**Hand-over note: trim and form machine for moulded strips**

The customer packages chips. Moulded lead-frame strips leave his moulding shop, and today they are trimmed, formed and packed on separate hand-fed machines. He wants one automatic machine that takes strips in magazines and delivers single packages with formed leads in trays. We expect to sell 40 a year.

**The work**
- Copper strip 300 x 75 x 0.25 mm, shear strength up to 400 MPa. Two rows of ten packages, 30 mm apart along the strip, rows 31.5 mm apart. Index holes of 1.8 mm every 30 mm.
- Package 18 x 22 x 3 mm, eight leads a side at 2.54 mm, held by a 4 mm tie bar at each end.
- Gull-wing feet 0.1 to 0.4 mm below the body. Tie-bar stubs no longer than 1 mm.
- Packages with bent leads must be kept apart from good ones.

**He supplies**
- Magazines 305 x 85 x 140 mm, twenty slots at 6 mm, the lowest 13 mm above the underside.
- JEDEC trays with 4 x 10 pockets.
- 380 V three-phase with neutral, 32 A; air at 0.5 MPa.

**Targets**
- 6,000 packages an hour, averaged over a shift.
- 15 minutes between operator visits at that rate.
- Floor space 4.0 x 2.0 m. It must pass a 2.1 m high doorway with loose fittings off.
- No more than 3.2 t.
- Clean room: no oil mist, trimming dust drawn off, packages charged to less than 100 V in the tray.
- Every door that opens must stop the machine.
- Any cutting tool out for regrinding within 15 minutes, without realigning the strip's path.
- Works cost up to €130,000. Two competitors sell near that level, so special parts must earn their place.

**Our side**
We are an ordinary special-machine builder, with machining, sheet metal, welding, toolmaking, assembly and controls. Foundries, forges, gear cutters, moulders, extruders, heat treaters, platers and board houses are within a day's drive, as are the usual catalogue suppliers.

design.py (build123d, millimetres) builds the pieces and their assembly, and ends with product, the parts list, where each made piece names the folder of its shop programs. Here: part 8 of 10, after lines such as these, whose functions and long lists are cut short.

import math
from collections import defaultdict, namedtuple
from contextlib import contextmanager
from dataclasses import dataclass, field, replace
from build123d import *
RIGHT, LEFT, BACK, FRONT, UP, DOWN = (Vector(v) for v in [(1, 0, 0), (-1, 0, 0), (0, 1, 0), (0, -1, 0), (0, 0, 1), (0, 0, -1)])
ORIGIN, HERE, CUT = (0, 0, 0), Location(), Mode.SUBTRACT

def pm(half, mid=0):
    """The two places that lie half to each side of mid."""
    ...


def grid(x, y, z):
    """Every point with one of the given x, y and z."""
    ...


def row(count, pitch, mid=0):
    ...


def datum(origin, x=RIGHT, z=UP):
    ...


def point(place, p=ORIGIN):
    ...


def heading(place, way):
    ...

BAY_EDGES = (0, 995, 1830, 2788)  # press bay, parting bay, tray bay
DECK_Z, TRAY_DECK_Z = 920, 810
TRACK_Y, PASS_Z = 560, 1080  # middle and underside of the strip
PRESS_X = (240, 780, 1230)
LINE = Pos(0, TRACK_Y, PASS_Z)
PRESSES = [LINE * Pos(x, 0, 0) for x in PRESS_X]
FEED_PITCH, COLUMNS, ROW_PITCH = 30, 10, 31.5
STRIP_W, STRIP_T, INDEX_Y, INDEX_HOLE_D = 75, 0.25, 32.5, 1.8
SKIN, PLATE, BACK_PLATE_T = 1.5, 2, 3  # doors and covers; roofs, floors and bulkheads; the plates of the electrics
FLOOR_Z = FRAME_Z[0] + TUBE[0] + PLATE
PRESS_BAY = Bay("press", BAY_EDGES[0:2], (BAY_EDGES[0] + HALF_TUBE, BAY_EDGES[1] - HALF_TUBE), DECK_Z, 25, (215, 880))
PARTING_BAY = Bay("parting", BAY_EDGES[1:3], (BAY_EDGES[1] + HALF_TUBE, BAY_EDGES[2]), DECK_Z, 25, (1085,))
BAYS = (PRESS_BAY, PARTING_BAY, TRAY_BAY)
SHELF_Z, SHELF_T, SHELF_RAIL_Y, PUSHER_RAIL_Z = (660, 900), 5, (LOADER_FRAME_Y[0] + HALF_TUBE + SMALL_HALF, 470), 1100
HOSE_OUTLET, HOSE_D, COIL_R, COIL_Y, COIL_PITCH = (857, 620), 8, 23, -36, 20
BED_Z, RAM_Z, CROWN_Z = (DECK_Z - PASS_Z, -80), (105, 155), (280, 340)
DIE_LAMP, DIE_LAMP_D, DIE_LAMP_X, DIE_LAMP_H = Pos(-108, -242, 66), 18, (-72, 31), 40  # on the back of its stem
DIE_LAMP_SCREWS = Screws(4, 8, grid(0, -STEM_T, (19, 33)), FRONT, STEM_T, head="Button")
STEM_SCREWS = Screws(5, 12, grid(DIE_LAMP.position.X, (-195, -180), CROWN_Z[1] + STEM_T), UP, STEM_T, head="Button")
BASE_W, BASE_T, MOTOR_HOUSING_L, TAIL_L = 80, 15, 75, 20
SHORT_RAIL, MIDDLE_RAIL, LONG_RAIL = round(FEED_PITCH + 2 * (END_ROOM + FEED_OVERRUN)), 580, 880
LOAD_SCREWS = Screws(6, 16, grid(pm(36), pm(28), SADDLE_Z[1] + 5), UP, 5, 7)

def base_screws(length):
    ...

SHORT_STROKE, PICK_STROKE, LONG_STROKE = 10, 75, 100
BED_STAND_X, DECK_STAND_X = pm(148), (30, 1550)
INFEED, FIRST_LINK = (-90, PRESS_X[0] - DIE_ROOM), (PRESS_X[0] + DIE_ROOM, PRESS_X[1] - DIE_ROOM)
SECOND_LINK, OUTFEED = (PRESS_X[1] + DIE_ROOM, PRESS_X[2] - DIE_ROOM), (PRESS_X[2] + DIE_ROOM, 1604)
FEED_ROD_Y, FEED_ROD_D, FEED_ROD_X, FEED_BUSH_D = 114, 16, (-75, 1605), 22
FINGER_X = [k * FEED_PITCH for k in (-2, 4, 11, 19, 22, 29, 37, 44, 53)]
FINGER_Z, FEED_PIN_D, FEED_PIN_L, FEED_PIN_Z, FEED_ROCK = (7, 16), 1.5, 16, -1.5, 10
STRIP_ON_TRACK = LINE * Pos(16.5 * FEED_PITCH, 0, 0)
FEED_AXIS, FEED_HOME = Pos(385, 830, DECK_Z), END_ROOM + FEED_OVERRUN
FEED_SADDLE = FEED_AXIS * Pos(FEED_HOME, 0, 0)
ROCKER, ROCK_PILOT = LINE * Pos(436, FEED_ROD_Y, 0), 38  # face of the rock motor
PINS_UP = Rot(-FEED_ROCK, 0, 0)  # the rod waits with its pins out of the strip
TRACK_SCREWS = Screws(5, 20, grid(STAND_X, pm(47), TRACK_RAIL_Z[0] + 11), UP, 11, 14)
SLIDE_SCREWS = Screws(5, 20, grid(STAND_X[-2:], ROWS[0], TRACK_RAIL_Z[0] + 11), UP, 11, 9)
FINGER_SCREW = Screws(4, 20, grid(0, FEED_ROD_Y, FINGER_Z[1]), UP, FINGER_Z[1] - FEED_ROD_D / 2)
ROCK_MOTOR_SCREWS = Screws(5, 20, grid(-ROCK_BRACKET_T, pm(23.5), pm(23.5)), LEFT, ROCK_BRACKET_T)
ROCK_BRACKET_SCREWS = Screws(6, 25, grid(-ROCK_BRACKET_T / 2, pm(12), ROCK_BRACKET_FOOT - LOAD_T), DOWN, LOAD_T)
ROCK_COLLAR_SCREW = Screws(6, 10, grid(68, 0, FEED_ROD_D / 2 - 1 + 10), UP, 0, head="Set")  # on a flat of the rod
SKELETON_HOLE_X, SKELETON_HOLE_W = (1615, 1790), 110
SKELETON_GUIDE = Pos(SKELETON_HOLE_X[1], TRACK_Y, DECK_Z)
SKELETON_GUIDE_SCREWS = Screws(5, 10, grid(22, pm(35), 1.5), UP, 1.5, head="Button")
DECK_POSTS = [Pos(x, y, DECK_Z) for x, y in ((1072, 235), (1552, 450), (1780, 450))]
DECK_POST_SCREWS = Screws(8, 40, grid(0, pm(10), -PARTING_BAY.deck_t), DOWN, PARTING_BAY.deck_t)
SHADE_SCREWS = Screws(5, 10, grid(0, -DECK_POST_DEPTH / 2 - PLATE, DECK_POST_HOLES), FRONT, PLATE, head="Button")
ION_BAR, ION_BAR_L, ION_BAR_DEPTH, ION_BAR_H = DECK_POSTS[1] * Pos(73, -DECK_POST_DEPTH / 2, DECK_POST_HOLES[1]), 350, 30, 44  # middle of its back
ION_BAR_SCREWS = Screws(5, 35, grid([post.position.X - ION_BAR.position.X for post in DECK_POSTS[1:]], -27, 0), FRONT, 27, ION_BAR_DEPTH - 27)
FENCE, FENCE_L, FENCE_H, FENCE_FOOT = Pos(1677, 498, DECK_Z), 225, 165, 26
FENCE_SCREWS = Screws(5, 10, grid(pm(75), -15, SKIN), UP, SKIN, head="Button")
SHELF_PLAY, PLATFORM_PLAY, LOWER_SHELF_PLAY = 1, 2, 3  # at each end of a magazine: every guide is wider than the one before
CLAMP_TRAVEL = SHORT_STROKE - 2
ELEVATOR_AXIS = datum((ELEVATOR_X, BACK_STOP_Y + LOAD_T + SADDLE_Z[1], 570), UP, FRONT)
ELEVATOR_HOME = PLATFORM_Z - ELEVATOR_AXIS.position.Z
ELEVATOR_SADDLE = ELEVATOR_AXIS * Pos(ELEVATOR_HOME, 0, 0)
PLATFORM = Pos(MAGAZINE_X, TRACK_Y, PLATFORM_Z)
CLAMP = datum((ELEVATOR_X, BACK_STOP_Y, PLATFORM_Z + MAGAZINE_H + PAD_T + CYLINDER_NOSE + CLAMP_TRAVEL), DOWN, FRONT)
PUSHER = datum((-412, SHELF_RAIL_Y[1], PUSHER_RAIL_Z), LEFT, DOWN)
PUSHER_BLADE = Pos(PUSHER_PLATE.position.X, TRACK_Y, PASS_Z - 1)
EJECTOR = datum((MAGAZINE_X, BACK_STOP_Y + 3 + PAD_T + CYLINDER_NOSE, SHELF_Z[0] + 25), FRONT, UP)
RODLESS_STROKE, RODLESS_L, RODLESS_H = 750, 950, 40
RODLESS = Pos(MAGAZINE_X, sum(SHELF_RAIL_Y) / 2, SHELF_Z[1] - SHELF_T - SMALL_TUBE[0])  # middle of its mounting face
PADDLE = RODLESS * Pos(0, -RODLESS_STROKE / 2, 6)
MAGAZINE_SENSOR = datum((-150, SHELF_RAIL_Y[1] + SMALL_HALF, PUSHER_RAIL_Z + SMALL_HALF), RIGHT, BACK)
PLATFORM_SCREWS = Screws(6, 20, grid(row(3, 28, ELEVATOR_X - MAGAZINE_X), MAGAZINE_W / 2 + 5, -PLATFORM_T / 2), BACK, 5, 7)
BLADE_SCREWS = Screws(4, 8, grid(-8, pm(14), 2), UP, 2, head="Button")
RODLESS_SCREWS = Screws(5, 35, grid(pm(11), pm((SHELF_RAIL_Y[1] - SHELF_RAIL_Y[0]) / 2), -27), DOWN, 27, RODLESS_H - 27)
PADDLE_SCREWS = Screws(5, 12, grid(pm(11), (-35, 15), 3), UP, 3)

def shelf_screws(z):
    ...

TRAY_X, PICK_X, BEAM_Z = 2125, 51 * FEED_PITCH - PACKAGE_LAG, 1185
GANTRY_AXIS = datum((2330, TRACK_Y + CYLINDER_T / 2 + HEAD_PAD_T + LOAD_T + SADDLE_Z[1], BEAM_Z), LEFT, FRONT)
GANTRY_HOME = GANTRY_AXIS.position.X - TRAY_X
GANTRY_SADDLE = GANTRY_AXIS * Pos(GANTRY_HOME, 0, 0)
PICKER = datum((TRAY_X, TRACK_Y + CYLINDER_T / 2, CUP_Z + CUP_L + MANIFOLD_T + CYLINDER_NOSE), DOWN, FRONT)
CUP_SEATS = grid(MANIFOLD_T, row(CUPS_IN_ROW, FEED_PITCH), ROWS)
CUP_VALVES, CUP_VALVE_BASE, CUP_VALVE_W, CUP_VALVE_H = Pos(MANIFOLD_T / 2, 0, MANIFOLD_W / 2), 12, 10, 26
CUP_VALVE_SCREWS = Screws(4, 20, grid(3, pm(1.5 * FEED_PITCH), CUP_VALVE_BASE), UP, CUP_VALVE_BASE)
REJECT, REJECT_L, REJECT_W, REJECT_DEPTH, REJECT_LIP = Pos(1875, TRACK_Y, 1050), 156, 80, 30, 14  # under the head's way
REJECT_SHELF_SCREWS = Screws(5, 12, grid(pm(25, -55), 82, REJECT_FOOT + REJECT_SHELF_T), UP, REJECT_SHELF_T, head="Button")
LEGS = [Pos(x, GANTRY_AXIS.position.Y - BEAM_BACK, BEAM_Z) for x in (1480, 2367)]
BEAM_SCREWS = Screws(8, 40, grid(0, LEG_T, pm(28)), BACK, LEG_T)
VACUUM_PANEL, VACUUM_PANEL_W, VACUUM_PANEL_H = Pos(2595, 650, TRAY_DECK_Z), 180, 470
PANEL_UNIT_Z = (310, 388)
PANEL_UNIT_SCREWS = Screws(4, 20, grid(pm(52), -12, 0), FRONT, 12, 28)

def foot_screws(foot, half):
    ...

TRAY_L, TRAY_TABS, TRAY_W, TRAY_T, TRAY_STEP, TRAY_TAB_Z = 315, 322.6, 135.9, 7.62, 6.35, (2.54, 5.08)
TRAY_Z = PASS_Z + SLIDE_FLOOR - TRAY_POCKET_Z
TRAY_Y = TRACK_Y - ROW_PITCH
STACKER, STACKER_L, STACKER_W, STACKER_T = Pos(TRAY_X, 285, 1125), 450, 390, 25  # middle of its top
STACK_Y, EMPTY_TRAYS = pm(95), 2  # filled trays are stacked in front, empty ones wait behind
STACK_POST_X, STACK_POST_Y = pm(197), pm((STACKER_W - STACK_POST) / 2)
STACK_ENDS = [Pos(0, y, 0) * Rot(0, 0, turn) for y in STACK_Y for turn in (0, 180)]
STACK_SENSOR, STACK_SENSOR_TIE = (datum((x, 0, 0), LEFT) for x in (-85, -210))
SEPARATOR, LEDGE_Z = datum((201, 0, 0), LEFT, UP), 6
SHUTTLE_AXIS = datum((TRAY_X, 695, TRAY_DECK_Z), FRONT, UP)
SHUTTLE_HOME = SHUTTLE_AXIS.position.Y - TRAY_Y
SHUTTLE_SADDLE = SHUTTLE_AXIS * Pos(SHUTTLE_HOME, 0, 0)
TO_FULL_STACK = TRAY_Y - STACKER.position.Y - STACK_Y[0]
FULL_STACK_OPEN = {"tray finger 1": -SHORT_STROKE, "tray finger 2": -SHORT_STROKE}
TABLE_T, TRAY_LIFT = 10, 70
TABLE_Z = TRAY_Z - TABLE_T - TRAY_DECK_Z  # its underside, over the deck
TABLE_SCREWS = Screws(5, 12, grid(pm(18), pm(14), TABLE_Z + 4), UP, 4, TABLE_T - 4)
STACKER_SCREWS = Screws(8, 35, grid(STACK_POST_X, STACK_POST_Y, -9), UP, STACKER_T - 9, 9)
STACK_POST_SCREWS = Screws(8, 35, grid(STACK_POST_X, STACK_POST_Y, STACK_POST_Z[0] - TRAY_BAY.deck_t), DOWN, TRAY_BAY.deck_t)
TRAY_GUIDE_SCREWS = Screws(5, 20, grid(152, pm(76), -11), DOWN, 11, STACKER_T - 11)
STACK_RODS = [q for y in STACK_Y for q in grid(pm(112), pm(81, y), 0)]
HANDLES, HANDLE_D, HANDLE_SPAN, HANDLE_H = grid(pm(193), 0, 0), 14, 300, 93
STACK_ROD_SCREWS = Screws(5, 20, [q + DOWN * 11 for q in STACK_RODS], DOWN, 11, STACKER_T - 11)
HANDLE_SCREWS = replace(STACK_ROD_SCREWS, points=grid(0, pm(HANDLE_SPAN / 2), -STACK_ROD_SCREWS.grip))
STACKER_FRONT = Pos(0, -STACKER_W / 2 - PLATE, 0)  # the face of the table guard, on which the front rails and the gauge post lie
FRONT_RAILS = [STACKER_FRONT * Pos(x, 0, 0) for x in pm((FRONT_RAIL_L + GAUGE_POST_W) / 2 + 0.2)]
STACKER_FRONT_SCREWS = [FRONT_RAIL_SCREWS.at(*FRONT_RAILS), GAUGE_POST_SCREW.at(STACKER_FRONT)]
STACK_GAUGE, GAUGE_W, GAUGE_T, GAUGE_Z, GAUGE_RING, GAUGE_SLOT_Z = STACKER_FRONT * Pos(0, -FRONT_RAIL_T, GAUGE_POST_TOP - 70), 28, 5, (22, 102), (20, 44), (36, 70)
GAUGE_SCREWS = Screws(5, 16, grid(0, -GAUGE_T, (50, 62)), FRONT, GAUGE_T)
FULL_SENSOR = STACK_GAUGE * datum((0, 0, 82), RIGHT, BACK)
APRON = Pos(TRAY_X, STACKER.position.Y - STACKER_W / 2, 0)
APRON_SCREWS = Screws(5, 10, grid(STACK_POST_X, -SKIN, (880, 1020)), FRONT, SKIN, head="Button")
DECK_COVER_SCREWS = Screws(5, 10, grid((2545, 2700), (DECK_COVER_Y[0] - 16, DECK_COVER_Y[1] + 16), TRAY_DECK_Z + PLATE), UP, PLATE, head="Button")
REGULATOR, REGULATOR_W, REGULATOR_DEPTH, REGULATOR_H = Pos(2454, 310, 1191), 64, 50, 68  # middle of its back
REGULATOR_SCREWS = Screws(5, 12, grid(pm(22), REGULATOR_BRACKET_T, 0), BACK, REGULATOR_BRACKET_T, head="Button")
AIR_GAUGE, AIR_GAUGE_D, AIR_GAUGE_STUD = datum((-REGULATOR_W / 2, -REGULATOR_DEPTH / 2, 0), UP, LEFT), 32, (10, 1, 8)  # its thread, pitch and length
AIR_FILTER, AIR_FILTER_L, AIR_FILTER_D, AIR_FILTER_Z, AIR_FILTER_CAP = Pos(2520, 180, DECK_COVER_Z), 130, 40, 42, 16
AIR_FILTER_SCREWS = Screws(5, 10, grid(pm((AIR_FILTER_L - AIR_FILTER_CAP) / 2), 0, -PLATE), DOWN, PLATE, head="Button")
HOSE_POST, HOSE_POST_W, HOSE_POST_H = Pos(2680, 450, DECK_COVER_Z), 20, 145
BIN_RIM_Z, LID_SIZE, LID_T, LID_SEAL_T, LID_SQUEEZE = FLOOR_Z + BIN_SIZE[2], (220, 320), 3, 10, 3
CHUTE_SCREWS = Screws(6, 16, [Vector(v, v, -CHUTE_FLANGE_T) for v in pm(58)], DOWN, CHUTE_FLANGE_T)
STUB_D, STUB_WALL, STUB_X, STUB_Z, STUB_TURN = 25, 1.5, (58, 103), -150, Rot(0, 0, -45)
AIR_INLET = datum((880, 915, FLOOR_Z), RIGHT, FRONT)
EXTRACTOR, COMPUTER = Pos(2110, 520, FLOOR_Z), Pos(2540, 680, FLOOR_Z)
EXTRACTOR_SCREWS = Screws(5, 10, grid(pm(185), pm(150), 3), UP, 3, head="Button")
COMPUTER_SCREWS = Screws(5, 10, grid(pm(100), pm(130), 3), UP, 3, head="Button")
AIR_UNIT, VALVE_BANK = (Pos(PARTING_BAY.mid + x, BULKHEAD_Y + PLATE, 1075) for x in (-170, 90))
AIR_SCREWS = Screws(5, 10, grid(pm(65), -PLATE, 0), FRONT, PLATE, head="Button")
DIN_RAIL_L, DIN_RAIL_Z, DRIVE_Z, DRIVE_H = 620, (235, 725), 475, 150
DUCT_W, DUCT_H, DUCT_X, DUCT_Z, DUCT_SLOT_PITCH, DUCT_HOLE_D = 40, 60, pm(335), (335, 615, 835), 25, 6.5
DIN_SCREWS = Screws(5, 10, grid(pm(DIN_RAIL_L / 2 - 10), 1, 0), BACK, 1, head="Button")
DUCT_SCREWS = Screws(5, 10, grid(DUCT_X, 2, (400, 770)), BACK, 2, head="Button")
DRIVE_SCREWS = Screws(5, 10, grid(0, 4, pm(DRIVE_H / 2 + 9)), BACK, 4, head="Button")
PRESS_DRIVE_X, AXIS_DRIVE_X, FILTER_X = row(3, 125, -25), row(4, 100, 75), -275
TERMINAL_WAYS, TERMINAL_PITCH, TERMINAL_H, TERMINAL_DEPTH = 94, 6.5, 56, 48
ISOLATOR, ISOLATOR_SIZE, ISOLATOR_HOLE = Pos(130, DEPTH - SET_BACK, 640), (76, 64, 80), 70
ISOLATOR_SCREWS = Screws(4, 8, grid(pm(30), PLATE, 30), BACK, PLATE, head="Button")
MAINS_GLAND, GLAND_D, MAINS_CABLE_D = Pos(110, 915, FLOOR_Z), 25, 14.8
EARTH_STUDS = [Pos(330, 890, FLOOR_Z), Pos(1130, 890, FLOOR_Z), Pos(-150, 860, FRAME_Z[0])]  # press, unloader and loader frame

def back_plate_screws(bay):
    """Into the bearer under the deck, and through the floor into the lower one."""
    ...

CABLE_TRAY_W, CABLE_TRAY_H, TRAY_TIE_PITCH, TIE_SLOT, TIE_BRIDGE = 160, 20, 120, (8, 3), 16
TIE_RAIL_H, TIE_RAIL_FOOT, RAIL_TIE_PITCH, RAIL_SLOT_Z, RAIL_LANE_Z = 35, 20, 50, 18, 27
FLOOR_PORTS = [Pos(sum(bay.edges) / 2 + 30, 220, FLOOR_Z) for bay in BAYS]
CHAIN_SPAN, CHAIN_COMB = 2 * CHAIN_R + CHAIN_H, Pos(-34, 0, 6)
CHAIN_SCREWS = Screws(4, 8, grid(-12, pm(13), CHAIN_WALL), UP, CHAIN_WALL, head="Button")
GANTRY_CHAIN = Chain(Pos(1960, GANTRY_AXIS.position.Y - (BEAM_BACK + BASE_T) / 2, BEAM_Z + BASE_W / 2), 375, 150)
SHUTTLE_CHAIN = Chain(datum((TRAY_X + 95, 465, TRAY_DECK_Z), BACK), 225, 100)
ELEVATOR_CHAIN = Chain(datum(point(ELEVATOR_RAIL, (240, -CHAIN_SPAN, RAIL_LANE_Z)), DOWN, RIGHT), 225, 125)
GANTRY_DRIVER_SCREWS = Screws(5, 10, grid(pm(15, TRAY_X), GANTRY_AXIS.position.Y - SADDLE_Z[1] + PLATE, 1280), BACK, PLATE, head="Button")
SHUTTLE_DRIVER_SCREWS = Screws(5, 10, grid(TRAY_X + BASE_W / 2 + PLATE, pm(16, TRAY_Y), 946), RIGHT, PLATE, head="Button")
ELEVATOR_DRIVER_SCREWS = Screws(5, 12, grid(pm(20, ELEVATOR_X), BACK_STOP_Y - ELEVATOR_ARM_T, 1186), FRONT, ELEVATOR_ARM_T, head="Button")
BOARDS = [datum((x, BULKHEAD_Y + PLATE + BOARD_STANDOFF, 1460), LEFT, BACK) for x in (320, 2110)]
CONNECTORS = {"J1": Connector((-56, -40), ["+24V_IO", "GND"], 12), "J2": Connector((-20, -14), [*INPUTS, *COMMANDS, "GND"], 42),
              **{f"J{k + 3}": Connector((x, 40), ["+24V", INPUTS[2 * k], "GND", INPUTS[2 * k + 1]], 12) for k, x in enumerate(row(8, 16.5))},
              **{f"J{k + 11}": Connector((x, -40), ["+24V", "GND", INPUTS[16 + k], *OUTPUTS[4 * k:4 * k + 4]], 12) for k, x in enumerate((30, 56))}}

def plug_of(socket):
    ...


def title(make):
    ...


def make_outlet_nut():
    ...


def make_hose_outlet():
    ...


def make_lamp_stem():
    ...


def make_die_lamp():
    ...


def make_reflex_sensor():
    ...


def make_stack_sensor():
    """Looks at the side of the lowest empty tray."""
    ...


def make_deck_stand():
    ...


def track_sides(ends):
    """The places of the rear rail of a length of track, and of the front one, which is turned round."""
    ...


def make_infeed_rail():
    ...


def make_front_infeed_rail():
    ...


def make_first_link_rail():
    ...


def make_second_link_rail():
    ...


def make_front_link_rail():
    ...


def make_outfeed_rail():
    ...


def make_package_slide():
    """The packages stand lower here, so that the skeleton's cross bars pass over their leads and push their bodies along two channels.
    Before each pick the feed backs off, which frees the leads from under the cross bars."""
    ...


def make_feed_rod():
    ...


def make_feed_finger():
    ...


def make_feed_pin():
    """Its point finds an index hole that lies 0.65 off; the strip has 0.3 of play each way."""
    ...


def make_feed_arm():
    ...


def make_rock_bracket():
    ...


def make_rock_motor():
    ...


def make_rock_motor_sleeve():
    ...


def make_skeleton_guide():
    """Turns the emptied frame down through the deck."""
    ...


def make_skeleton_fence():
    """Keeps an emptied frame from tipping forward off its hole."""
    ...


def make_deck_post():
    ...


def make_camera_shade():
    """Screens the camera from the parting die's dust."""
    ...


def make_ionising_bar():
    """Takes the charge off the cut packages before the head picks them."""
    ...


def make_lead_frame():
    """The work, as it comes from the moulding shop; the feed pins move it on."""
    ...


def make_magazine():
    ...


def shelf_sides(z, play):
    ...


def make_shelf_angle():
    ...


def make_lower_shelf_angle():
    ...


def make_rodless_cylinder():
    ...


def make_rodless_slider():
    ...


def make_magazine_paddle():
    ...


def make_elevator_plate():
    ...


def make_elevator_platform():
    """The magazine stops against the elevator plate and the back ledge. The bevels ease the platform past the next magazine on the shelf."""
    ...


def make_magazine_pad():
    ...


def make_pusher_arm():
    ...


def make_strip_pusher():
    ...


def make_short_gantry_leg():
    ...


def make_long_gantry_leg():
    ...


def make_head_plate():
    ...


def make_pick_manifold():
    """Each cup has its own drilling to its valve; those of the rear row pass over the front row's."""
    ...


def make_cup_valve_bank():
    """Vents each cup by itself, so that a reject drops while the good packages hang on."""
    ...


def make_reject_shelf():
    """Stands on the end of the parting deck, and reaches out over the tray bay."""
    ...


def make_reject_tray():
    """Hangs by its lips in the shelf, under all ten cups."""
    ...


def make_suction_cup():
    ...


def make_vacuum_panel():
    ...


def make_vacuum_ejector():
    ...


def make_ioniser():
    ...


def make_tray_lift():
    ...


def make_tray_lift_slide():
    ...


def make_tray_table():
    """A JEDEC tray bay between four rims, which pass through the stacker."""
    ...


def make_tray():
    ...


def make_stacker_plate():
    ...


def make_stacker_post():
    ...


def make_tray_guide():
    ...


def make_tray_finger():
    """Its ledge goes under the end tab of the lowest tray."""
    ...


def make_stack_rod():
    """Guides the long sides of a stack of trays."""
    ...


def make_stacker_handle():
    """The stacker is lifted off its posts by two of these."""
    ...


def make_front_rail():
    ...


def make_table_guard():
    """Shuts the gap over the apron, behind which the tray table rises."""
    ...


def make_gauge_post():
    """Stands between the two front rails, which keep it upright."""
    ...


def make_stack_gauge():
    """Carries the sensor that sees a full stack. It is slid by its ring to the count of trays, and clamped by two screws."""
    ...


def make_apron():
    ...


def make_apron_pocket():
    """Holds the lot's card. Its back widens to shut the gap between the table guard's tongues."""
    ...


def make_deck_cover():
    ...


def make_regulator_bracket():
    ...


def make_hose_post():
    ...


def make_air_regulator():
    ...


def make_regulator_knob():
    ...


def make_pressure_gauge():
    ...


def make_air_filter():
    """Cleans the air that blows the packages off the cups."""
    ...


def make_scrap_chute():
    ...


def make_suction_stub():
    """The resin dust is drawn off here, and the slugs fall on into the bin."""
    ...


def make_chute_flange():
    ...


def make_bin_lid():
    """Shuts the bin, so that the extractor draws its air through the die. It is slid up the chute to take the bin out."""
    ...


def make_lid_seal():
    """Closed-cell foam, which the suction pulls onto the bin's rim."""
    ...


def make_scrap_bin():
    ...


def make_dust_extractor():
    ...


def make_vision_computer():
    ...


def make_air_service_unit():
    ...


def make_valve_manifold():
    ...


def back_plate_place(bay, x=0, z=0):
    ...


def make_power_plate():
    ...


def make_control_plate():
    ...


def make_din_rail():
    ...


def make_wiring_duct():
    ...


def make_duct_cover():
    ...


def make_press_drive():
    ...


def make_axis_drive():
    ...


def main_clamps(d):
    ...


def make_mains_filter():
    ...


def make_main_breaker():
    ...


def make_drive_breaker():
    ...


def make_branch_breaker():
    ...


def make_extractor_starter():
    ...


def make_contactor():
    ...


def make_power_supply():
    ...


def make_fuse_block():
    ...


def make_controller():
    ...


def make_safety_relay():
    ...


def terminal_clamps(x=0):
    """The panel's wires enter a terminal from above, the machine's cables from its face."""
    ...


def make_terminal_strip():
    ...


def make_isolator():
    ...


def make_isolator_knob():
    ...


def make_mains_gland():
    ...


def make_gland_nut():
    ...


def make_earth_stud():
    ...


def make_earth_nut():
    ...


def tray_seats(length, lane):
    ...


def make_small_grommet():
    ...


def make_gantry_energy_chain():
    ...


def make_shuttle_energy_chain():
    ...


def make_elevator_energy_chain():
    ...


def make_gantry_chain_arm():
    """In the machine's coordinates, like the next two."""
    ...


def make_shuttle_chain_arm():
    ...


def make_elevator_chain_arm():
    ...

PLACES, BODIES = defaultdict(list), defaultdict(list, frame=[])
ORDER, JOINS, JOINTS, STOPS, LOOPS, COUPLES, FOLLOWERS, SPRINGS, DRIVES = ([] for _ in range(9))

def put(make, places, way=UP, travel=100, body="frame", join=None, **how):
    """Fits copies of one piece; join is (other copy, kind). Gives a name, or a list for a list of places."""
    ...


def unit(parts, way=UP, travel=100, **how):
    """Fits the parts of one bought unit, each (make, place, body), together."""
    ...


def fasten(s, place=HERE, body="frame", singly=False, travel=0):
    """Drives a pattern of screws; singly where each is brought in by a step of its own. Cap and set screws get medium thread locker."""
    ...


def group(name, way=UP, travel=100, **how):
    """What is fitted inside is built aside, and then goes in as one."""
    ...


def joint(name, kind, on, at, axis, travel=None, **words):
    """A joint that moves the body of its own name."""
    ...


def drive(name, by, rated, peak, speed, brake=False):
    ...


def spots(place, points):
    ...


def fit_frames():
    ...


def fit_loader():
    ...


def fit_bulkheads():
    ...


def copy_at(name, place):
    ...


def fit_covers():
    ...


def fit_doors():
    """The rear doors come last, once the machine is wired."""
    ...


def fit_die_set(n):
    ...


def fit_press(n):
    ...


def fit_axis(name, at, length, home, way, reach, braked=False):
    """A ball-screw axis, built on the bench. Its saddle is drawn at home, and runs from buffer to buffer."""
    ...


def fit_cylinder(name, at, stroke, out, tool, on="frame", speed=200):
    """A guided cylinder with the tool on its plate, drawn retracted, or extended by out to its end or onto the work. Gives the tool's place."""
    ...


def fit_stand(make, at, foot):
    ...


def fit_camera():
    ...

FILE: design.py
def fit_track():
    for x in DECK_STAND_X:
        fit_stand(make_deck_stand, LINE * Pos(x, 0, 0), BED_Z[0])
    for ends, *makes in ((OUTFEED, make_outfeed_rail, make_outfeed_rail), (SECOND_LINK, make_second_link_rail, make_front_link_rail),
                         (FIRST_LINK, make_first_link_rail, make_first_link_rail), (INFEED, make_infeed_rail, make_front_infeed_rail)):
        for make, side in zip(makes, track_sides(ends)):
            put(make, LINE * side, LEFT, ends[1] + 100)
    fasten(TRACK_SCREWS, LINE, singly=True)
    put(make_package_slide, LINE * track_sides(OUTFEED)[0], RIGHT, 600)
    fasten(SLIDE_SCREWS, LINE)
    strip = put(make_lead_frame, STRIP_ON_TRACK, LEFT, 800, "strip")

    fit_axis("feed", FEED_AXIS, SHORT_RAIL, FEED_HOME, BACK, 450)
    fasten(base_screws(SHORT_RAIL), FEED_AXIS)
    with group("rocker"):
        put(make_feed_arm, FEED_SADDLE, body="feed")
        put(make_rock_bracket, ROCKER, body="feed")
        fasten(ROCK_BRACKET_SCREWS, ROCKER, "feed")
        by = unit([(make_rock_motor, ROCKER, "feed"), (make_rock_motor_sleeve, ROCKER * PINS_UP, "feed rock")], RIGHT)
        fasten(ROCK_MOTOR_SCREWS, ROCKER, "feed")
    fasten(LOAD_SCREWS, FEED_SADDLE, "feed")
    shaft = LINE * Pos(0, FEED_ROD_Y, 0) * PINS_UP
    put(make_feed_rod, shaft, LEFT, 1750, "feed rock")
    fasten(ROCK_COLLAR_SCREW, ROCKER * PINS_UP, "feed rock")
    for x in FINGER_X:
        at = shaft * Pos(x, -FEED_ROD_Y, 0)
        with group(f"finger {x}", path=[UP * 45, LEFT * (x + 200)]):
            finger = put(make_feed_finger, at, body="feed rock")
            pin = put(make_feed_pin, at * Pos(0, INDEX_Y, FEED_PIN_Z), heading(at, DOWN), body="feed rock", join=(finger, "press"))
        fasten(FINGER_SCREW, at, "feed rock", travel=45)
        if abs(x - STRIP_ON_TRACK.position.X) < COLUMNS * FEED_PITCH / 2:
            FOLLOWERS.append({"joint": "strip", "between": [strip, pin], "pushed": True})
    joint("feed rock", "hinge", "feed", point(ROCKER), LEFT, (-FEED_ROCK, 0))
    joint("strip", "slide", "frame", point(STRIP_ON_TRACK), RIGHT, (0, 2 * FEED_PITCH))  # the work runs the whole track, from finger to finger
    drive("feed rock", by, 1, 1.3, 200)

    put(make_skeleton_guide, SKELETON_GUIDE)
    fasten(SKELETON_GUIDE_SCREWS, SKELETON_GUIDE)


def fit_track_side():
    with group("die lamp"):
        put(make_lamp_stem, PRESSES[1])
        put(make_die_lamp, PRESSES[1] * DIE_LAMP, BACK)
        fasten(DIE_LAMP_SCREWS, PRESSES[1] * DIE_LAMP)
    fasten(STEM_SCREWS, PRESSES[1])
    put(make_skeleton_fence, FENCE, FRONT, 550)
    fasten(FENCE_SCREWS, FENCE)
    shelf = put(make_reject_shelf, REJECT, RIGHT, 200)
    fasten(REJECT_SHELF_SCREWS, REJECT)
    put(make_reject_tray, REJECT, UP, 50, join=(shelf, "rests"))
    put(make_deck_post, DECK_POSTS)
    fasten(DECK_POST_SCREWS.at(*DECK_POSTS), singly=True, travel=300)
    put(make_camera_shade, DECK_POSTS[0], FRONT, 600)
    fasten(SHADE_SCREWS, DECK_POSTS[0])
    put(make_ionising_bar, ION_BAR, FRONT)
    fasten(ION_BAR_SCREWS, ION_BAR)


def fit_chain(make, chain, way, body="frame"):
    put(make, chain.place, way, 60, body)
    fasten(CHAIN_SCREWS, chain.place, body)


def fit_magazine_handling():
    fit_axis("elevator", ELEVATOR_AXIS, MIDDLE_RAIL, ELEVATOR_HOME, LEFT, 400, braked=True)
    fasten(base_screws(MIDDLE_RAIL), ELEVATOR_AXIS, singly=True)
    fit_cylinder("ejector", EJECTOR, LONG_STROKE, 0, make_magazine_pad)
    with group("elevator carriage", LEFT, 600):
        put(make_elevator_plate, ELEVATOR_SADDLE, body="elevator")
        platform = put(make_elevator_platform, PLATFORM, FRONT, body="elevator")
        fasten(PLATFORM_SCREWS, PLATFORM, "elevator")
        fit_cylinder("magazine clamp", CLAMP, SHORT_STROKE, CLAMP_TRAVEL, make_magazine_pad, "elevator")
    fasten(LOAD_SCREWS, ELEVATOR_SADDLE, "elevator")
    put(make_elevator_chain_arm, HERE, body="elevator", path=[FRONT * 5, LEFT * 400])
    fasten(ELEVATOR_DRIVER_SCREWS, body="elevator")
    fit_chain(make_elevator_energy_chain, ELEVATOR_CHAIN, BACK, "elevator")
    put(make_magazine, PLATFORM, FRONT, 400, "elevator", (platform, "rests"))
    fit_cylinder("strip pusher", PUSHER, LONG_STROKE, LONG_STROKE, make_pusher_arm)
    put(make_strip_pusher, PUSHER_BLADE, body="strip pusher")
    fasten(BLADE_SCREWS, PUSHER_BLADE, "strip pusher")
    put(make_reflex_sensor, MAGAZINE_SENSOR, BACK, 20)
    put(make_lower_shelf_angle, shelf_sides(SHELF_Z[0], LOWER_SHELF_PLAY), path=[LEFT * 30, FRONT * 1100])
    fasten(shelf_screws(SHELF_Z[0]))
    by = unit([(make_rodless_cylinder, RODLESS, "frame"), (make_rodless_slider, PADDLE, "paddle")], path=[DOWN * 10, FRONT * 1100])
    fasten(RODLESS_SCREWS, RODLESS, singly=True)
    put(make_magazine_paddle, PADDLE, body="paddle")
    fasten(PADDLE_SCREWS, PADDLE, "paddle")
    joint("paddle", "slide", "frame", point(PADDLE), BACK, (0, RODLESS_STROKE))
    drive("paddle", by, 150, 157, 150)
    put(make_shelf_angle, shelf_sides(SHELF_Z[1], SHELF_PLAY), path=[UP * 90, LEFT * 30, FRONT * 1100])
    fasten(shelf_screws(SHELF_Z[1]))


def fit_gantry():
    for make, at, deck in zip((make_short_gantry_leg, make_long_gantry_leg), LEGS, (DECK_Z, TRAY_DECK_Z)):
        put(make, at, BACK, 500)
        fasten(foot_screws(deck - BEAM_Z, BASE_W / 2), at)
    fit_axis("gantry", GANTRY_AXIS, LONG_RAIL, GANTRY_HOME, FRONT, 300)
    fasten(BEAM_SCREWS.at(*LEGS))
    put(make_head_plate, GANTRY_SADDLE, FRONT, body="gantry")
    fasten(LOAD_SCREWS, GANTRY_SADDLE, "gantry")
    head = fit_cylinder("pick head", PICKER, PICK_STROKE, 0, make_pick_manifold, "gantry", 400)
    put(make_suction_cup, spots(head, CUP_SEATS), DOWN, 20, "pick head")
    put(make_cup_valve_bank, head * CUP_VALVES, FRONT, body="pick head")
    fasten(CUP_VALVE_SCREWS, head * CUP_VALVES, "pick head")
    fit_chain(make_gantry_energy_chain, GANTRY_CHAIN, UP)
    put(make_gantry_chain_arm, HERE, body="gantry")
    fasten(GANTRY_DRIVER_SCREWS, body="gantry")
    put(make_vacuum_panel, VACUUM_PANEL)
    fasten(foot_screws(0, VACUUM_PANEL_W / 2), VACUUM_PANEL)
    for make, z in zip((make_ioniser, make_vacuum_ejector), PANEL_UNIT_Z):
        put(make, VACUUM_PANEL * Pos(0, 0, z), FRONT)
        fasten(PANEL_UNIT_SCREWS, VACUUM_PANEL * Pos(0, 0, z))


def fit_stacker_front():
    put(make_table_guard, STACKER * STACKER_FRONT, FRONT)
    put(make_front_rail, [STACKER * at for at in FRONT_RAILS], FRONT)
    fasten(STACKER_FRONT_SCREWS[0], STACKER)
    put(make_gauge_post, STACKER * STACKER_FRONT, FRONT)
    fasten(STACKER_FRONT_SCREWS[1], STACKER)
    with group("stack gauge", FRONT):
        put(make_stack_gauge, STACKER * STACK_GAUGE)
        put(make_reflex_sensor, STACKER * FULL_SENSOR, BACK)
    fasten(GAUGE_SCREWS, STACKER * STACK_GAUGE)


def fit_deck_cover():
    with group("deck cover", UP, 300):
        cover = put(make_deck_cover, HERE)
        put(make_regulator_bracket, REGULATOR, join=(cover, "weld"))
        put(make_hose_post, HOSE_POST, join=(cover, "weld"))
        unit([(make_air_regulator, REGULATOR, "frame"), (make_regulator_knob, REGULATOR * Pos(0, -REGULATOR_DEPTH / 2, 0), "frame")], FRONT)
        fasten(REGULATOR_SCREWS, REGULATOR)
        put(make_pressure_gauge, REGULATOR * AIR_GAUGE, LEFT)
        put(make_air_filter, AIR_FILTER)
        fasten(AIR_FILTER_SCREWS, AIR_FILTER)
    fasten(DECK_COVER_SCREWS, singly=True)


def fit_tray_handling():
    fit_axis("shuttle", SHUTTLE_AXIS, MIDDLE_RAIL, SHUTTLE_HOME, FRONT, 900)
    fasten(base_screws(MIDDLE_RAIL), SHUTTLE_AXIS, singly=True)
    by = unit([(make_tray_lift, SHUTTLE_SADDLE, "shuttle"), (make_tray_lift_slide, SHUTTLE_SADDLE, "tray lift")], FRONT, 600)
    fasten(LOAD_SCREWS, SHUTTLE_SADDLE, "shuttle", singly=True)
    fit_chain(make_shuttle_energy_chain, SHUTTLE_CHAIN, FRONT)
    put(make_shuttle_chain_arm, HERE, RIGHT, 60, "shuttle")
    fasten(SHUTTLE_DRIVER_SCREWS, body="shuttle")
    table = put(make_tray_table, SHUTTLE_SADDLE, FRONT, 600, "tray lift")
    fasten(TABLE_SCREWS, SHUTTLE_SADDLE, "tray lift")
    put(make_tray, Pos(TRAY_X, TRAY_Y, TRAY_Z), UP, 30, "tray lift", (table, "rests"))
    joint("tray lift", "slide", "shuttle", point(SHUTTLE_SADDLE, (0, 0, TABLE_Z)), UP, (0, TRAY_LIFT), after={"shuttle": TO_FULL_STACK, **FULL_STACK_OPEN})
    drive("tray lift", by, 200, 250, 100, brake=True)

    put(make_stacker_post, spots(STACKER, grid(STACK_POST_X, STACK_POST_Y, 0)))
    fasten(STACK_POST_SCREWS, STACKER, travel=150)
    with group("stacker"):
        put(make_stacker_plate, STACKER)
        put(make_stack_sensor, STACKER * STACK_SENSOR)
        for k, end in enumerate(STACK_ENDS):
            fit_cylinder(f"tray finger {k + 1}", STACKER * end * SEPARATOR, SHORT_STROKE, SHORT_STROKE, make_tray_finger)
        put(make_tray_guide, [STACKER * end for end in STACK_ENDS])
        fasten(TRAY_GUIDE_SCREWS.at(*STACK_ENDS), STACKER)
        put(make_stack_rod, spots(STACKER, STACK_RODS))
        fasten(STACK_ROD_SCREWS, STACKER)
        put(make_stacker_handle, spots(STACKER, HANDLES))
        fasten(HANDLE_SCREWS.at(*spots(STACKER, HANDLES)))
    fasten(STACKER_SCREWS, STACKER)
    trays = [put(make_tray, STACKER * Pos(0, STACK_Y[1], LEDGE_Z - TRAY_TAB_Z[0] + k * TRAY_STEP)) for k in range(EMPTY_TRAYS)]
    JOINS.extend([upper, lower, "rests"] for lower, upper in zip(trays, trays[1:]))
    fit_deck_cover()
    with group("apron", FRONT, 150):
        apron = put(make_apron, APRON)
        put(make_apron_pocket, APRON, join=(apron, "weld"))
    fasten(APRON_SCREWS, APRON)
    fit_stacker_front()

def fit_back_plate(bay, make, drives, rails):
    """rails: for each DIN rail, its devices with their places along it."""
    with group(title(make).lower(), path=[BACK * 60, UP * 1700]):
        put(make, back_plate_place(bay))
        duct = put(make_wiring_duct, back_plate_place(bay), BACK)
        fasten(DUCT_SCREWS, back_plate_place(bay))
        for piece, x in drives:
            put(piece, back_plate_place(bay, x, DRIVE_Z), BACK)
            fasten(DRIVE_SCREWS, back_plate_place(bay, x, DRIVE_Z))
        for z, devices in zip(DIN_RAIL_Z, rails):
            rail = put(make_din_rail, back_plate_place(bay, 0, z), BACK)
            fasten(DIN_SCREWS, back_plate_place(bay, 0, z))
            for piece, x in devices:
                put(piece, back_plate_place(bay, x, z), BACK, join=(rail, "snap"))
        put(make_duct_cover, back_plate_place(bay), BACK, 200, join=(duct, "snap"))
    for fixing in back_plate_screws(bay):
        fasten(fixing, singly=True)


def fit_electrics(bay):
    terminals = [(make_terminal_strip, 0)]
    if bay is PRESS_BAY:
        switchgear = [(make_main_breaker, FILTER_X), *((make_contactor, x) for x in pm(25, -150)), (make_drive_breaker, -25),
                      *((make_branch_breaker, x) for x in row(3, 50, 100)), (make_extractor_starter, 250)]
        fit_back_plate(bay, make_power_plate, [*((make_press_drive, x) for x in PRESS_DRIVE_X), (make_mains_filter, FILTER_X)], [terminals, switchgear])
    if bay is PARTING_BAY:
        control = [(make_power_supply, -250), (make_fuse_block, -175), (make_safety_relay, -100), (make_controller, 125)]
        fit_back_plate(bay, make_control_plate, [(make_axis_drive, x) for x in AXIS_DRIVE_X], [terminals, control])


def fit_inlets():
    for at, sheet in zip(EARTH_STUDS, ("Press floor-1", "Parting floor-1", "Loader floor-1")):
        put(make_earth_stud, at * Pos(0, 0, -PLATE), DOWN, 30, join=(sheet, "press"))
        put(make_earth_nut, at * Pos(0, 0, 1.5), UP, 30)  # over its ring terminal
    for at, bay in zip(FLOOR_PORTS, BAYS):
        put(make_small_grommet, at, UP, 20, join=(f"{bay.name.capitalize()} floor-1", "snap"))
    put(make_mains_gland, MAINS_GLAND, UP, 30)
    put(make_gland_nut, MAINS_GLAND * Pos(0, 0, -PLATE - 4), DOWN, 30)
    put(make_hose_outlet, AIR_INLET * Pos(0, -PLATE, 0), DOWN, 40)
    put(make_outlet_nut, AIR_INLET, UP, 30)
    switch = unit([(make_isolator, ISOLATOR, "frame"), (make_isolator_knob, ISOLATOR, "isolator")], path=[RIGHT * 120, BACK * 200])
    fasten(ISOLATOR_SCREWS, ISOLATOR)
    joint("isolator", "hinge", "frame", point(ISOLATOR), BACK, (0, 90), holds_by=switch)


def fit_bin(x, **how):
    sheet = "Press floor-1" if x < BAY_EDGES[1] else "Parting floor-1"
    return put(make_scrap_bin, Pos(x, TRACK_Y, FLOOR_Z), join=(sheet, "rests"), path=[UP, FRONT * 750], **how)


def fit_services():
    for make, at, fixing, way in ((make_dust_extractor, EXTRACTOR, EXTRACTOR_SCREWS, FRONT), (make_vision_computer, COMPUTER, COMPUTER_SCREWS, FRONT),
                                  (make_air_service_unit, AIR_UNIT, AIR_SCREWS, BACK), (make_valve_manifold, VALVE_BANK, AIR_SCREWS, BACK)):
        put(make, at, path=[UP * 10, way * 900])
        fasten(fixing, at)
    for n, x in enumerate(PRESS_X):
        at = Pos(x, TRACK_Y, DECK_Z - PRESS_BAY.deck_t)
        with group(f"chute {n + 1}", path=[DOWN * 100, FRONT * 700]):
            flange = put(make_chute_flange, at)
            tube = put(make_scrap_chute, at * STUB_TURN, DOWN, join=(flange, "weld"))
            put(make_suction_stub, at * STUB_TURN * Pos(0, 0, STUB_Z), heading(STUB_TURN, RIGHT), join=(tube, "weld"))
        fasten(CHUTE_SCREWS, at, singly=True, travel=450)
        shut = Pos(x, TRACK_Y, BIN_RIM_Z + LID_SEAL_T - LID_SQUEEZE)
        with group(f"bin lid {n + 1}", path=[DOWN * 60, FRONT * 750]):
            lid = put(make_bin_lid, shut)
            seal = put(make_lid_seal, shut, DOWN, join=(lid, "glue"))
        JOINS.append([seal, fit_bin(x, aside={lid: UP * 20, seal: UP * 20}), "rests"])
    fit_bin(sum(SKELETON_HOLE_X) / 2 - 10)


def fit_machine():
    fit_frames()
    fit_camera()
    for n in (1, 2, 3):
        fit_press(n)
    fit_track()
    for n in (1, 2, 3):
        fit_die_set(n)
    fit_gantry()
    fit_track_side()
    fit_tray_handling()
    fit_loader()
    fit_bulkheads()
    fit_inlets()
    fit_services()
    fit_covers()
    fit_doors()


# ---------------------------------------------------------------- wiring and hoses
#
# Supply                                 From                               To, and by what
# 380 V three-phase, N and earth, 25 A   gland in the press bay's floor     isolator (5x6), main breaker, mains filter (6 mm2)
# 380 V switched, 13 A                   two contactors, drive breaker      three press drives (2.5 mm2)
# 220 V switched, 10 A                   two contactors, branch breaker 1   four axis drives (3x1.5)
# 220 V, 10 A                            branch breaker 2                   24 V supply (3x1.5)
# 220 V, 10 A                            branch breaker 3                   computer, monitor and roof fan (3x1.5 each)
# 380 V, 2 A                             motor starter                      dust extractor (4x1.5)
# 24 V logic, 3 A                        supply of 20 A, fuse channel 1     PLC, safety relay, touch panel, buttons, valves
# 24 V sensors, 3 A                      fuse channel 2                     camera, die lamp, cup valves, and two sensor boards with a 1 A fuse each
# 24 V drives, 6 A                       fuse channel 3                     logic of the seven drives, and four brakes
# 24 V motors, 5 A                       fuse channel 4, safety relay       rock motor and tray lift
#
# Load or sensor                         Drive or input                     Cable
# three press motors with brakes         press drives                       6x1.5 screened; encoder 6x0.25 screened
# elevator (braked), feed, shuttle,      axis drives 1 to 4                 6x0.75 or 4x0.75 screened; encoder 6x0.25 screened
#   and gantry motor
# rock motor, tray lift                  their own drivers, on RS-485       4x0.5 screened; the lift's runs in the shuttle's chain
# eighteen reed switches                 sensor boards, J3 to J7            3x0.14 a cylinder; two run in chains
# three index holes, magazine, trays     board 1, J7 to J10; board 2, J8    3x0.14 each
# full stack, ionising bar               board 2, J9 and J10                3x0.14 each
# ten cup valves; die lamp               their node, on RS-485; terminals   4x0.14 screened, in the gantry's chain; 2x0.34
# tower lamp, pressure switch            board 1, J11 and J12               5x0.25, 3x0.25
# dump valve                             safety relay, beside contactor 1   2x0.34
# vacuum ejector, ioniser                board 2, J11 and J12               5x0.25, 4x0.25
# ten valves; boards; button panels      PLC                                11x0.25; 27x0.14; 25x0.14
# two stop buttons, twenty doors         safety relay, two channels each    4x0.5; 0.34 mm2 in sleeves, from switch to switch
# seven drives, touch panel, computer    PLC's bus and network ports        Cat6
# camera, monitor                        computer                           Cat6, HDMI
#
# Air, 5 bar                             From                               To, and by what
# supply                                 coupling in the press bay's floor  service unit, and on to the valves (8 x 5)
# valves 1 to 4                          manifold                           paddle, pusher, magazine ejector, clamp (two of 4 x 2.5 each)
# valves 5 to 10                         manifold                           four tray fingers, pick head, ioniser
# branches                               service unit                       air gun's door; regulator, filter and vacuum ejector (6 x 4)
# vacuum                                 ejector                            the ten cup valves of the pick head, in the gantry's chain
# dust                                   three scrap chutes                 extractor (31 x 25)
#
# The encoders are absolute, so no axis has a home switch.
# The safety relay takes the drives' torque away, drops both contactors and cuts the 24 V motors and the dump valve;
# the brakes then close, and the air is vented. Each frame has its earth stud; the doors carry 24 V only. Terminals of one net are jumpered.

Cable = namedtuple("Cable", "kind d")
MAINS_CABLE, EXTRACTOR_CABLE, BRANCH_CABLE = Cable("5x6 cable", MAINS_CABLE_D), Cable("4x1.5 cable", 8), Cable("3x1.5 cable", 7.4)
PRESS_CABLE, AXIS_CABLE, BRAKED_AXIS_CABLE = Cable("6x1.5 screened cable", 10), Cable("4x0.75 screened cable", 6.9), Cable("6x0.75 screened cable", 8)
ENCODER_CABLE, ACTUATOR_CABLE, REED_CABLE = Cable("6x0.25 screened cable", 6.1), Cable("4x0.5 screened chain cable", 6), Cable("3x0.14 chain cable", 3.6)
PATCH_CABLE, VIDEO_CABLE, LINK_CABLE, STOP_CABLE = Cable("Cat6 patch cable", 5.5), Cable("HDMI cable", 6), Cable("16x0.75 cable", 11), Cable("4x0.5 cable", 5.7)
DC_CABLE, BOARD_CABLE, PANEL_CABLE = Cable("2x0.34 cable", 4.4), Cable("27x0.14 cable", 8.2), Cable("25x0.14 cable", 8)
NODE_CABLE = Cable("4x0.14 screened chain cable", 4.4)
MAIN_HOSE, BRANCH_HOSE, CYLINDER_HOSE, SUCTION_HOSE = (Cable(f"PU hose {d}x{bore}", d) for d, bore in ((HOSE_D, 5), (6, 4), (4, 2.5), (STUB_D + 6, STUB_D)))
WIRE_D = {0.25: 1.3, 0.34: 1.5, 0.75: 2.3, 1.5: 3, 2.5: 3.7, 4: 4.2, 6: 4.8}  # by mm2
SIGNAL_COLOURS = "white brown green yellow grey pink blue red black violet".split()  # DIN 47100, and again with a ring mark
BEND_DIAMETERS, LABELLED = 7, {"keyed": "numbered sleeve"}
SLEEVED, WRAPPED = {"dressed": True, "cover": "sleeve"}, {"cover": "spiral"}
HARNESSES = []


def signal_cable(cores):
    return Cable(f"{cores}x0.25 cable", round(3.4 + 0.35 * cores, 1))


@dataclass(frozen=True)
class Node:
    """An end or a hold of a harness. Runs leave at along way; a tied bundle lies its radius toward lift."""
    name: str
    at: Vector = field(compare=False)
    way: Vector = field(compare=False)
    words: dict = field(compare=False)
    lift: Vector = field(default=None, compare=False)
    nets: list = field(default=(), compare=False)

    @property
    def is_hold(self):
        return self.lift is not None

    def pin(self, net, core):
        """Where the end has no pin-out of its own, the cores go to its pins in turn."""
        return str((self.nets.index(net) if self.nets else core) + 1)


Leg = namedtuple("Leg", "start points finish how lines")


def place_of(copy):
    name, _, number = copy.rpartition("-")
    return PLACES[name][int(number) - 1]


def end(copy, socket, label="", nets=()):
    place = place_of(copy)
    at, out = point(place, socket.at), heading(place, socket.out)
    words = {"on": copy, "by": socket.by, "at": at, "out": out, "row": heading(place, socket.row)}
    words |= {"pitch": socket.pitch} if socket.pitch else LABELLED if plug_of(socket).mouth else {}
    return Node(f"{copy} {label}".strip(), at + out * plug_of(socket).stands, out, words, nets=nets)


def plugs(copy, sockets):
    return {label: end(copy, socket, label) for label, socket in sockets.items()}


def poles(copy, device):
    return [end(copy, clamps, side) for clamps, side in zip(main_clamps(device), ("top", "bottom"))]


def board_end(n, ref):
    c, place = CONNECTORS[ref], BOARDS[n - 1]
    return Node(f"board {n} {ref}", point(place, (*c.at, c.stands)), heading(place, UP), {"board": f"Sensor board-{n}", "ref": ref, **LABELLED}, nets=c.nets)


def tie(copy, seat, **words):
    return Node("tie {:.0f}/{:.0f}/{:.0f}".format(*seat.position), seat.position, heading(seat, RIGHT), {"tie": copy, **words}, heading(seat, UP))


def breakout(at, way):
    return Node("fork {:.0f}/{:.0f}/{:.0f}".format(*at), at, way, {}, Vector())


def rail_tie(rail, x=0, side=1, name="Tie rail", gap=0):
    return tie(copy_at(name, rail), rail * datum((x, SKIN * (side > 0) + side * gap, RAIL_LANE_Z), RIGHT, BACK * side))


def lug_tie(lug, side=1):
    return rail_tie(lug, 0, side, "Tie lug")


def tray_ties(name, way, lane):
    return [tie(copy_at(name, way.place), way.place * seat) for seat in tray_seats(way.length, lane)]


def lane_ties(trays, lane):
    return sorted((t for name, way in trays.items() for t in tray_ties(name, way, lane)), key=lambda t: t.at.X)


def free_length(path, radius):
    """Of a way whose corners are rounded to radius, or as far as their legs allow."""
    legs = [b - a for a, b in zip(path, path[1:])]
    room = [leg.length * (1 if k in (0, len(legs) - 1) else 0.5) for k, leg in enumerate(legs)]
    length = sum(leg.length for leg in legs)
    for k, (into, onward) in enumerate(zip(legs, legs[1:])):
        half = math.radians(into.get_angle(onward)) / 2
        if half > 0.01:
            length -= 2 * min(radius * math.tan(half), room[k], room[k + 1]) * (1 - half / math.tan(half))
    return round(length)


def colour(net, usual):
    return "green-yellow" if net == "PE" else "blue" if net.lstrip("0123456789") == "N" else usual


class Harness:
    """A tree of legs between ends and holds. Legs that no line uses are left out."""

    def __init__(self, name, **words):
        self.words, self.legs, self.lines, self.wire_list, self.cable_list = {"name": name, **words}, {}, [], [], []
        HARNESSES.append(self)

    def lay(self, *via, **how):
        nodes = [k for k, v in enumerate(via) if isinstance(v, Node)]
        for i, j in zip(nodes, nodes[1:]):
            if via[i] != via[j]:
                self.legs.setdefault(frozenset((via[i], via[j])), Leg(via[i], [Vector(p) for p in via[i + 1:j]], via[j], how, []))

    def follow(self, rail, stops, how=None, **seat):
        """Is tied to a rail at every second slot. Gives the ties at the stops."""
        places = [x for a, b in zip(stops, stops[1:]) for x in range(a, b, 2 * RAIL_TIE_PITCH * (1 if b > a else -1))]
        self.lay(*(rail_tie(rail, x, **seat) for x in (*places, stops[-1])), **how or {})
        return [rail_tie(rail, x, **seat) for x in stops]

    def fork(self, a, b, at):
        """Puts a breakout into the last stretch of the leg from a to b."""
        node = breakout(at, b.way)
        self.lay(a, *self.legs.pop(frozenset((a, b))).points, node, b)
        return node

    def thread(self, a, b, diameters):
        ways = {a: []}
        while b not in ways:
            onward = {far: ways[near] + [leg] for leg in self.legs.values() for near, far in ((leg.start, leg.finish), (leg.finish, leg.start))
                      if near in ways and far not in ways}
            assert onward, f"no way from {a.name} to {b.name}"
            ways.update(onward)
        for leg in ways[b]:
            leg.lines.extend(diameters)

    def wires(self, mm2, a, b, nets, amps):
        nets = nets.split()
        self.lines.append((a, b, [WIRE_D[mm2]] * len(nets)))
        self.wire_list += [[net, f"{a.name}.{a.pin(net, k)}", f"{b.name}.{b.pin(net, k)}", f"{mm2} mm2 {colour(net, 'black' if net[0].isdigit() else 'blue')}",
                            0 if net == "PE" else amps] for k, net in enumerate(nets)]

    def cable(self, cable, a, b, nets="", amps=0.1):
        """Without nets, it is ready-made."""
        self.lines.append((a, b, [cable.d]))
        colours = ["brown", "black", "grey", "", "white", "red"] if "PE" in nets.split() else SIGNAL_COLOURS * 3
        cores = [[net, a.pin(net, k), b.pin(net, k), colour(net, colours[k]), 0 if net == "PE" else amps] for k, net in enumerate(nets.split())]
        self.cable_list.append({**cable._asdict(), "from": a.name, "to": b.name, **({"cores": cores} if cores else {} if "hose" in cable.kind else {"amps": amps})})

    def listing(self):
        for line in self.lines:
            self.thread(*line)
        legs, across = [leg for leg in self.legs.values() if leg.lines], defaultdict(float)
        for leg in legs:
            for node in (leg.start, leg.finish):
                across[node] = max(across[node], sum(sorted(leg.lines)[-2:]), 1.2 * math.hypot(*leg.lines) * (len(leg.lines) > 1))
        at = {node: node.at + node.lift * (d / 2) if node.is_hold else node.at for node, d in across.items()}

        def lead_in(node, target, radius):
            """A point straight ahead of the node, unless the target lies there."""
            reach = target - at[node]
            way = -node.way if "out" not in node.words and "board" not in node.words and reach.dot(node.way) < 0 else node.way
            return [at[node] + way * min(radius, 0.35 * reach.length)] if way.get_angle(reach) > 2 else []

        def run(leg):
            radius, rough = BEND_DIAMETERS * max(*leg.lines, 4), [at[leg.start], *leg.points, at[leg.finish]]
            points = [*lead_in(leg.start, rough[1], radius), *leg.points, *lead_in(leg.finish, rough[-2], radius)]
            length = 0 if "dressed" in leg.how else free_length([rough[0], *points, rough[-1]], CHAIN_SPAN if "chain" in leg.how else radius)
            if len(leg.lines) == 1:
                how = {} if leg.how == WRAPPED else leg.how
            else:
                how = leg.how or ({"cover": "ties"} if length > TRAY_TIE_PITCH else {})
            return {"via": [leg.start.name, length, *points, leg.finish.name], **how}

        return {**self.words, "ends": {node.name: node.words for node in at if not node.is_hold},
                "holds": {node.name: {**node.words, "at": at[node], "along": node.way} for node in at if node.is_hold},
                "runs": [run(leg) for leg in legs], "wires": self.wire_list, "cables": self.cable_list}


class Panel(Harness):
    """The single wires of a back plate, which lie in its ducts."""

    def __init__(self, name, bay, last_device):
        super().__init__(name, after=last_device)
        self.origin, self.number, self.free_way = back_plate_place(bay).position, BAYS.index(bay) + 1, 0

    def terminals(self, *groups):
        """Takes the strip's next ways. Gives the end for the machine's cable, and one for each group of the panel's wires."""
        def ways(first, count, side):
            x = row(TERMINAL_WAYS, TERMINAL_PITCH)[first + count - 1] - (count - 1) * TERMINAL_PITCH / 2
            return end(f"Terminal strip-{self.number}", terminal_clamps(x)[side], f"{first + 1}{'ab'[side]}")

        first, inner = self.free_way, []
        for nets in groups:
            inner.append(ways(self.free_way, len(nets.split()), 0))
            self.free_way += len(nets.split())
        return ways(first, self.free_way - first, 1), *inner

    def link(self, mm2, a, b, nets, amps):
        across, level = row(3, 6)[len(self.legs) % 3], row(4, 12, DUCT_H / 2)[len(self.legs) % 4]

        def entry(node):
            q = node.at - self.origin
            x, z = DUCT_SLOT_PITCH * round(q.X / DUCT_SLOT_PITCH), min(DUCT_Z, key=lambda z: abs(z - q.Z))
            return [Vector(x, q.Y, z) - node.way * (DUCT_W / 2 + 10), Vector(x, q.Y, z + across)]

        (start, inside), (finish, last) = entry(a), entry(b)
        side = DUCT_X[inside.X + last.X > 0] + across
        between = [] if inside == last else [inside, last] if inside.Z == last.Z else [inside, *grid(side, level, (inside.Z, last.Z)), last]
        self.lay(a, *(self.origin + p for p in (start, *between, finish)), b, **{"dressed": True, "in": f"Wiring duct-{self.number}"})
        self.wires(mm2, a, b, nets, amps)

    def to_strip(self, mm2, device_end, nets, amps, earth=""):
        """Wires a device to the next terminals, and gives their other side."""
        outer, inner = self.terminals(nets, earth)[:2]
        self.link(mm2, device_end, inner, nets, amps)
        return outer
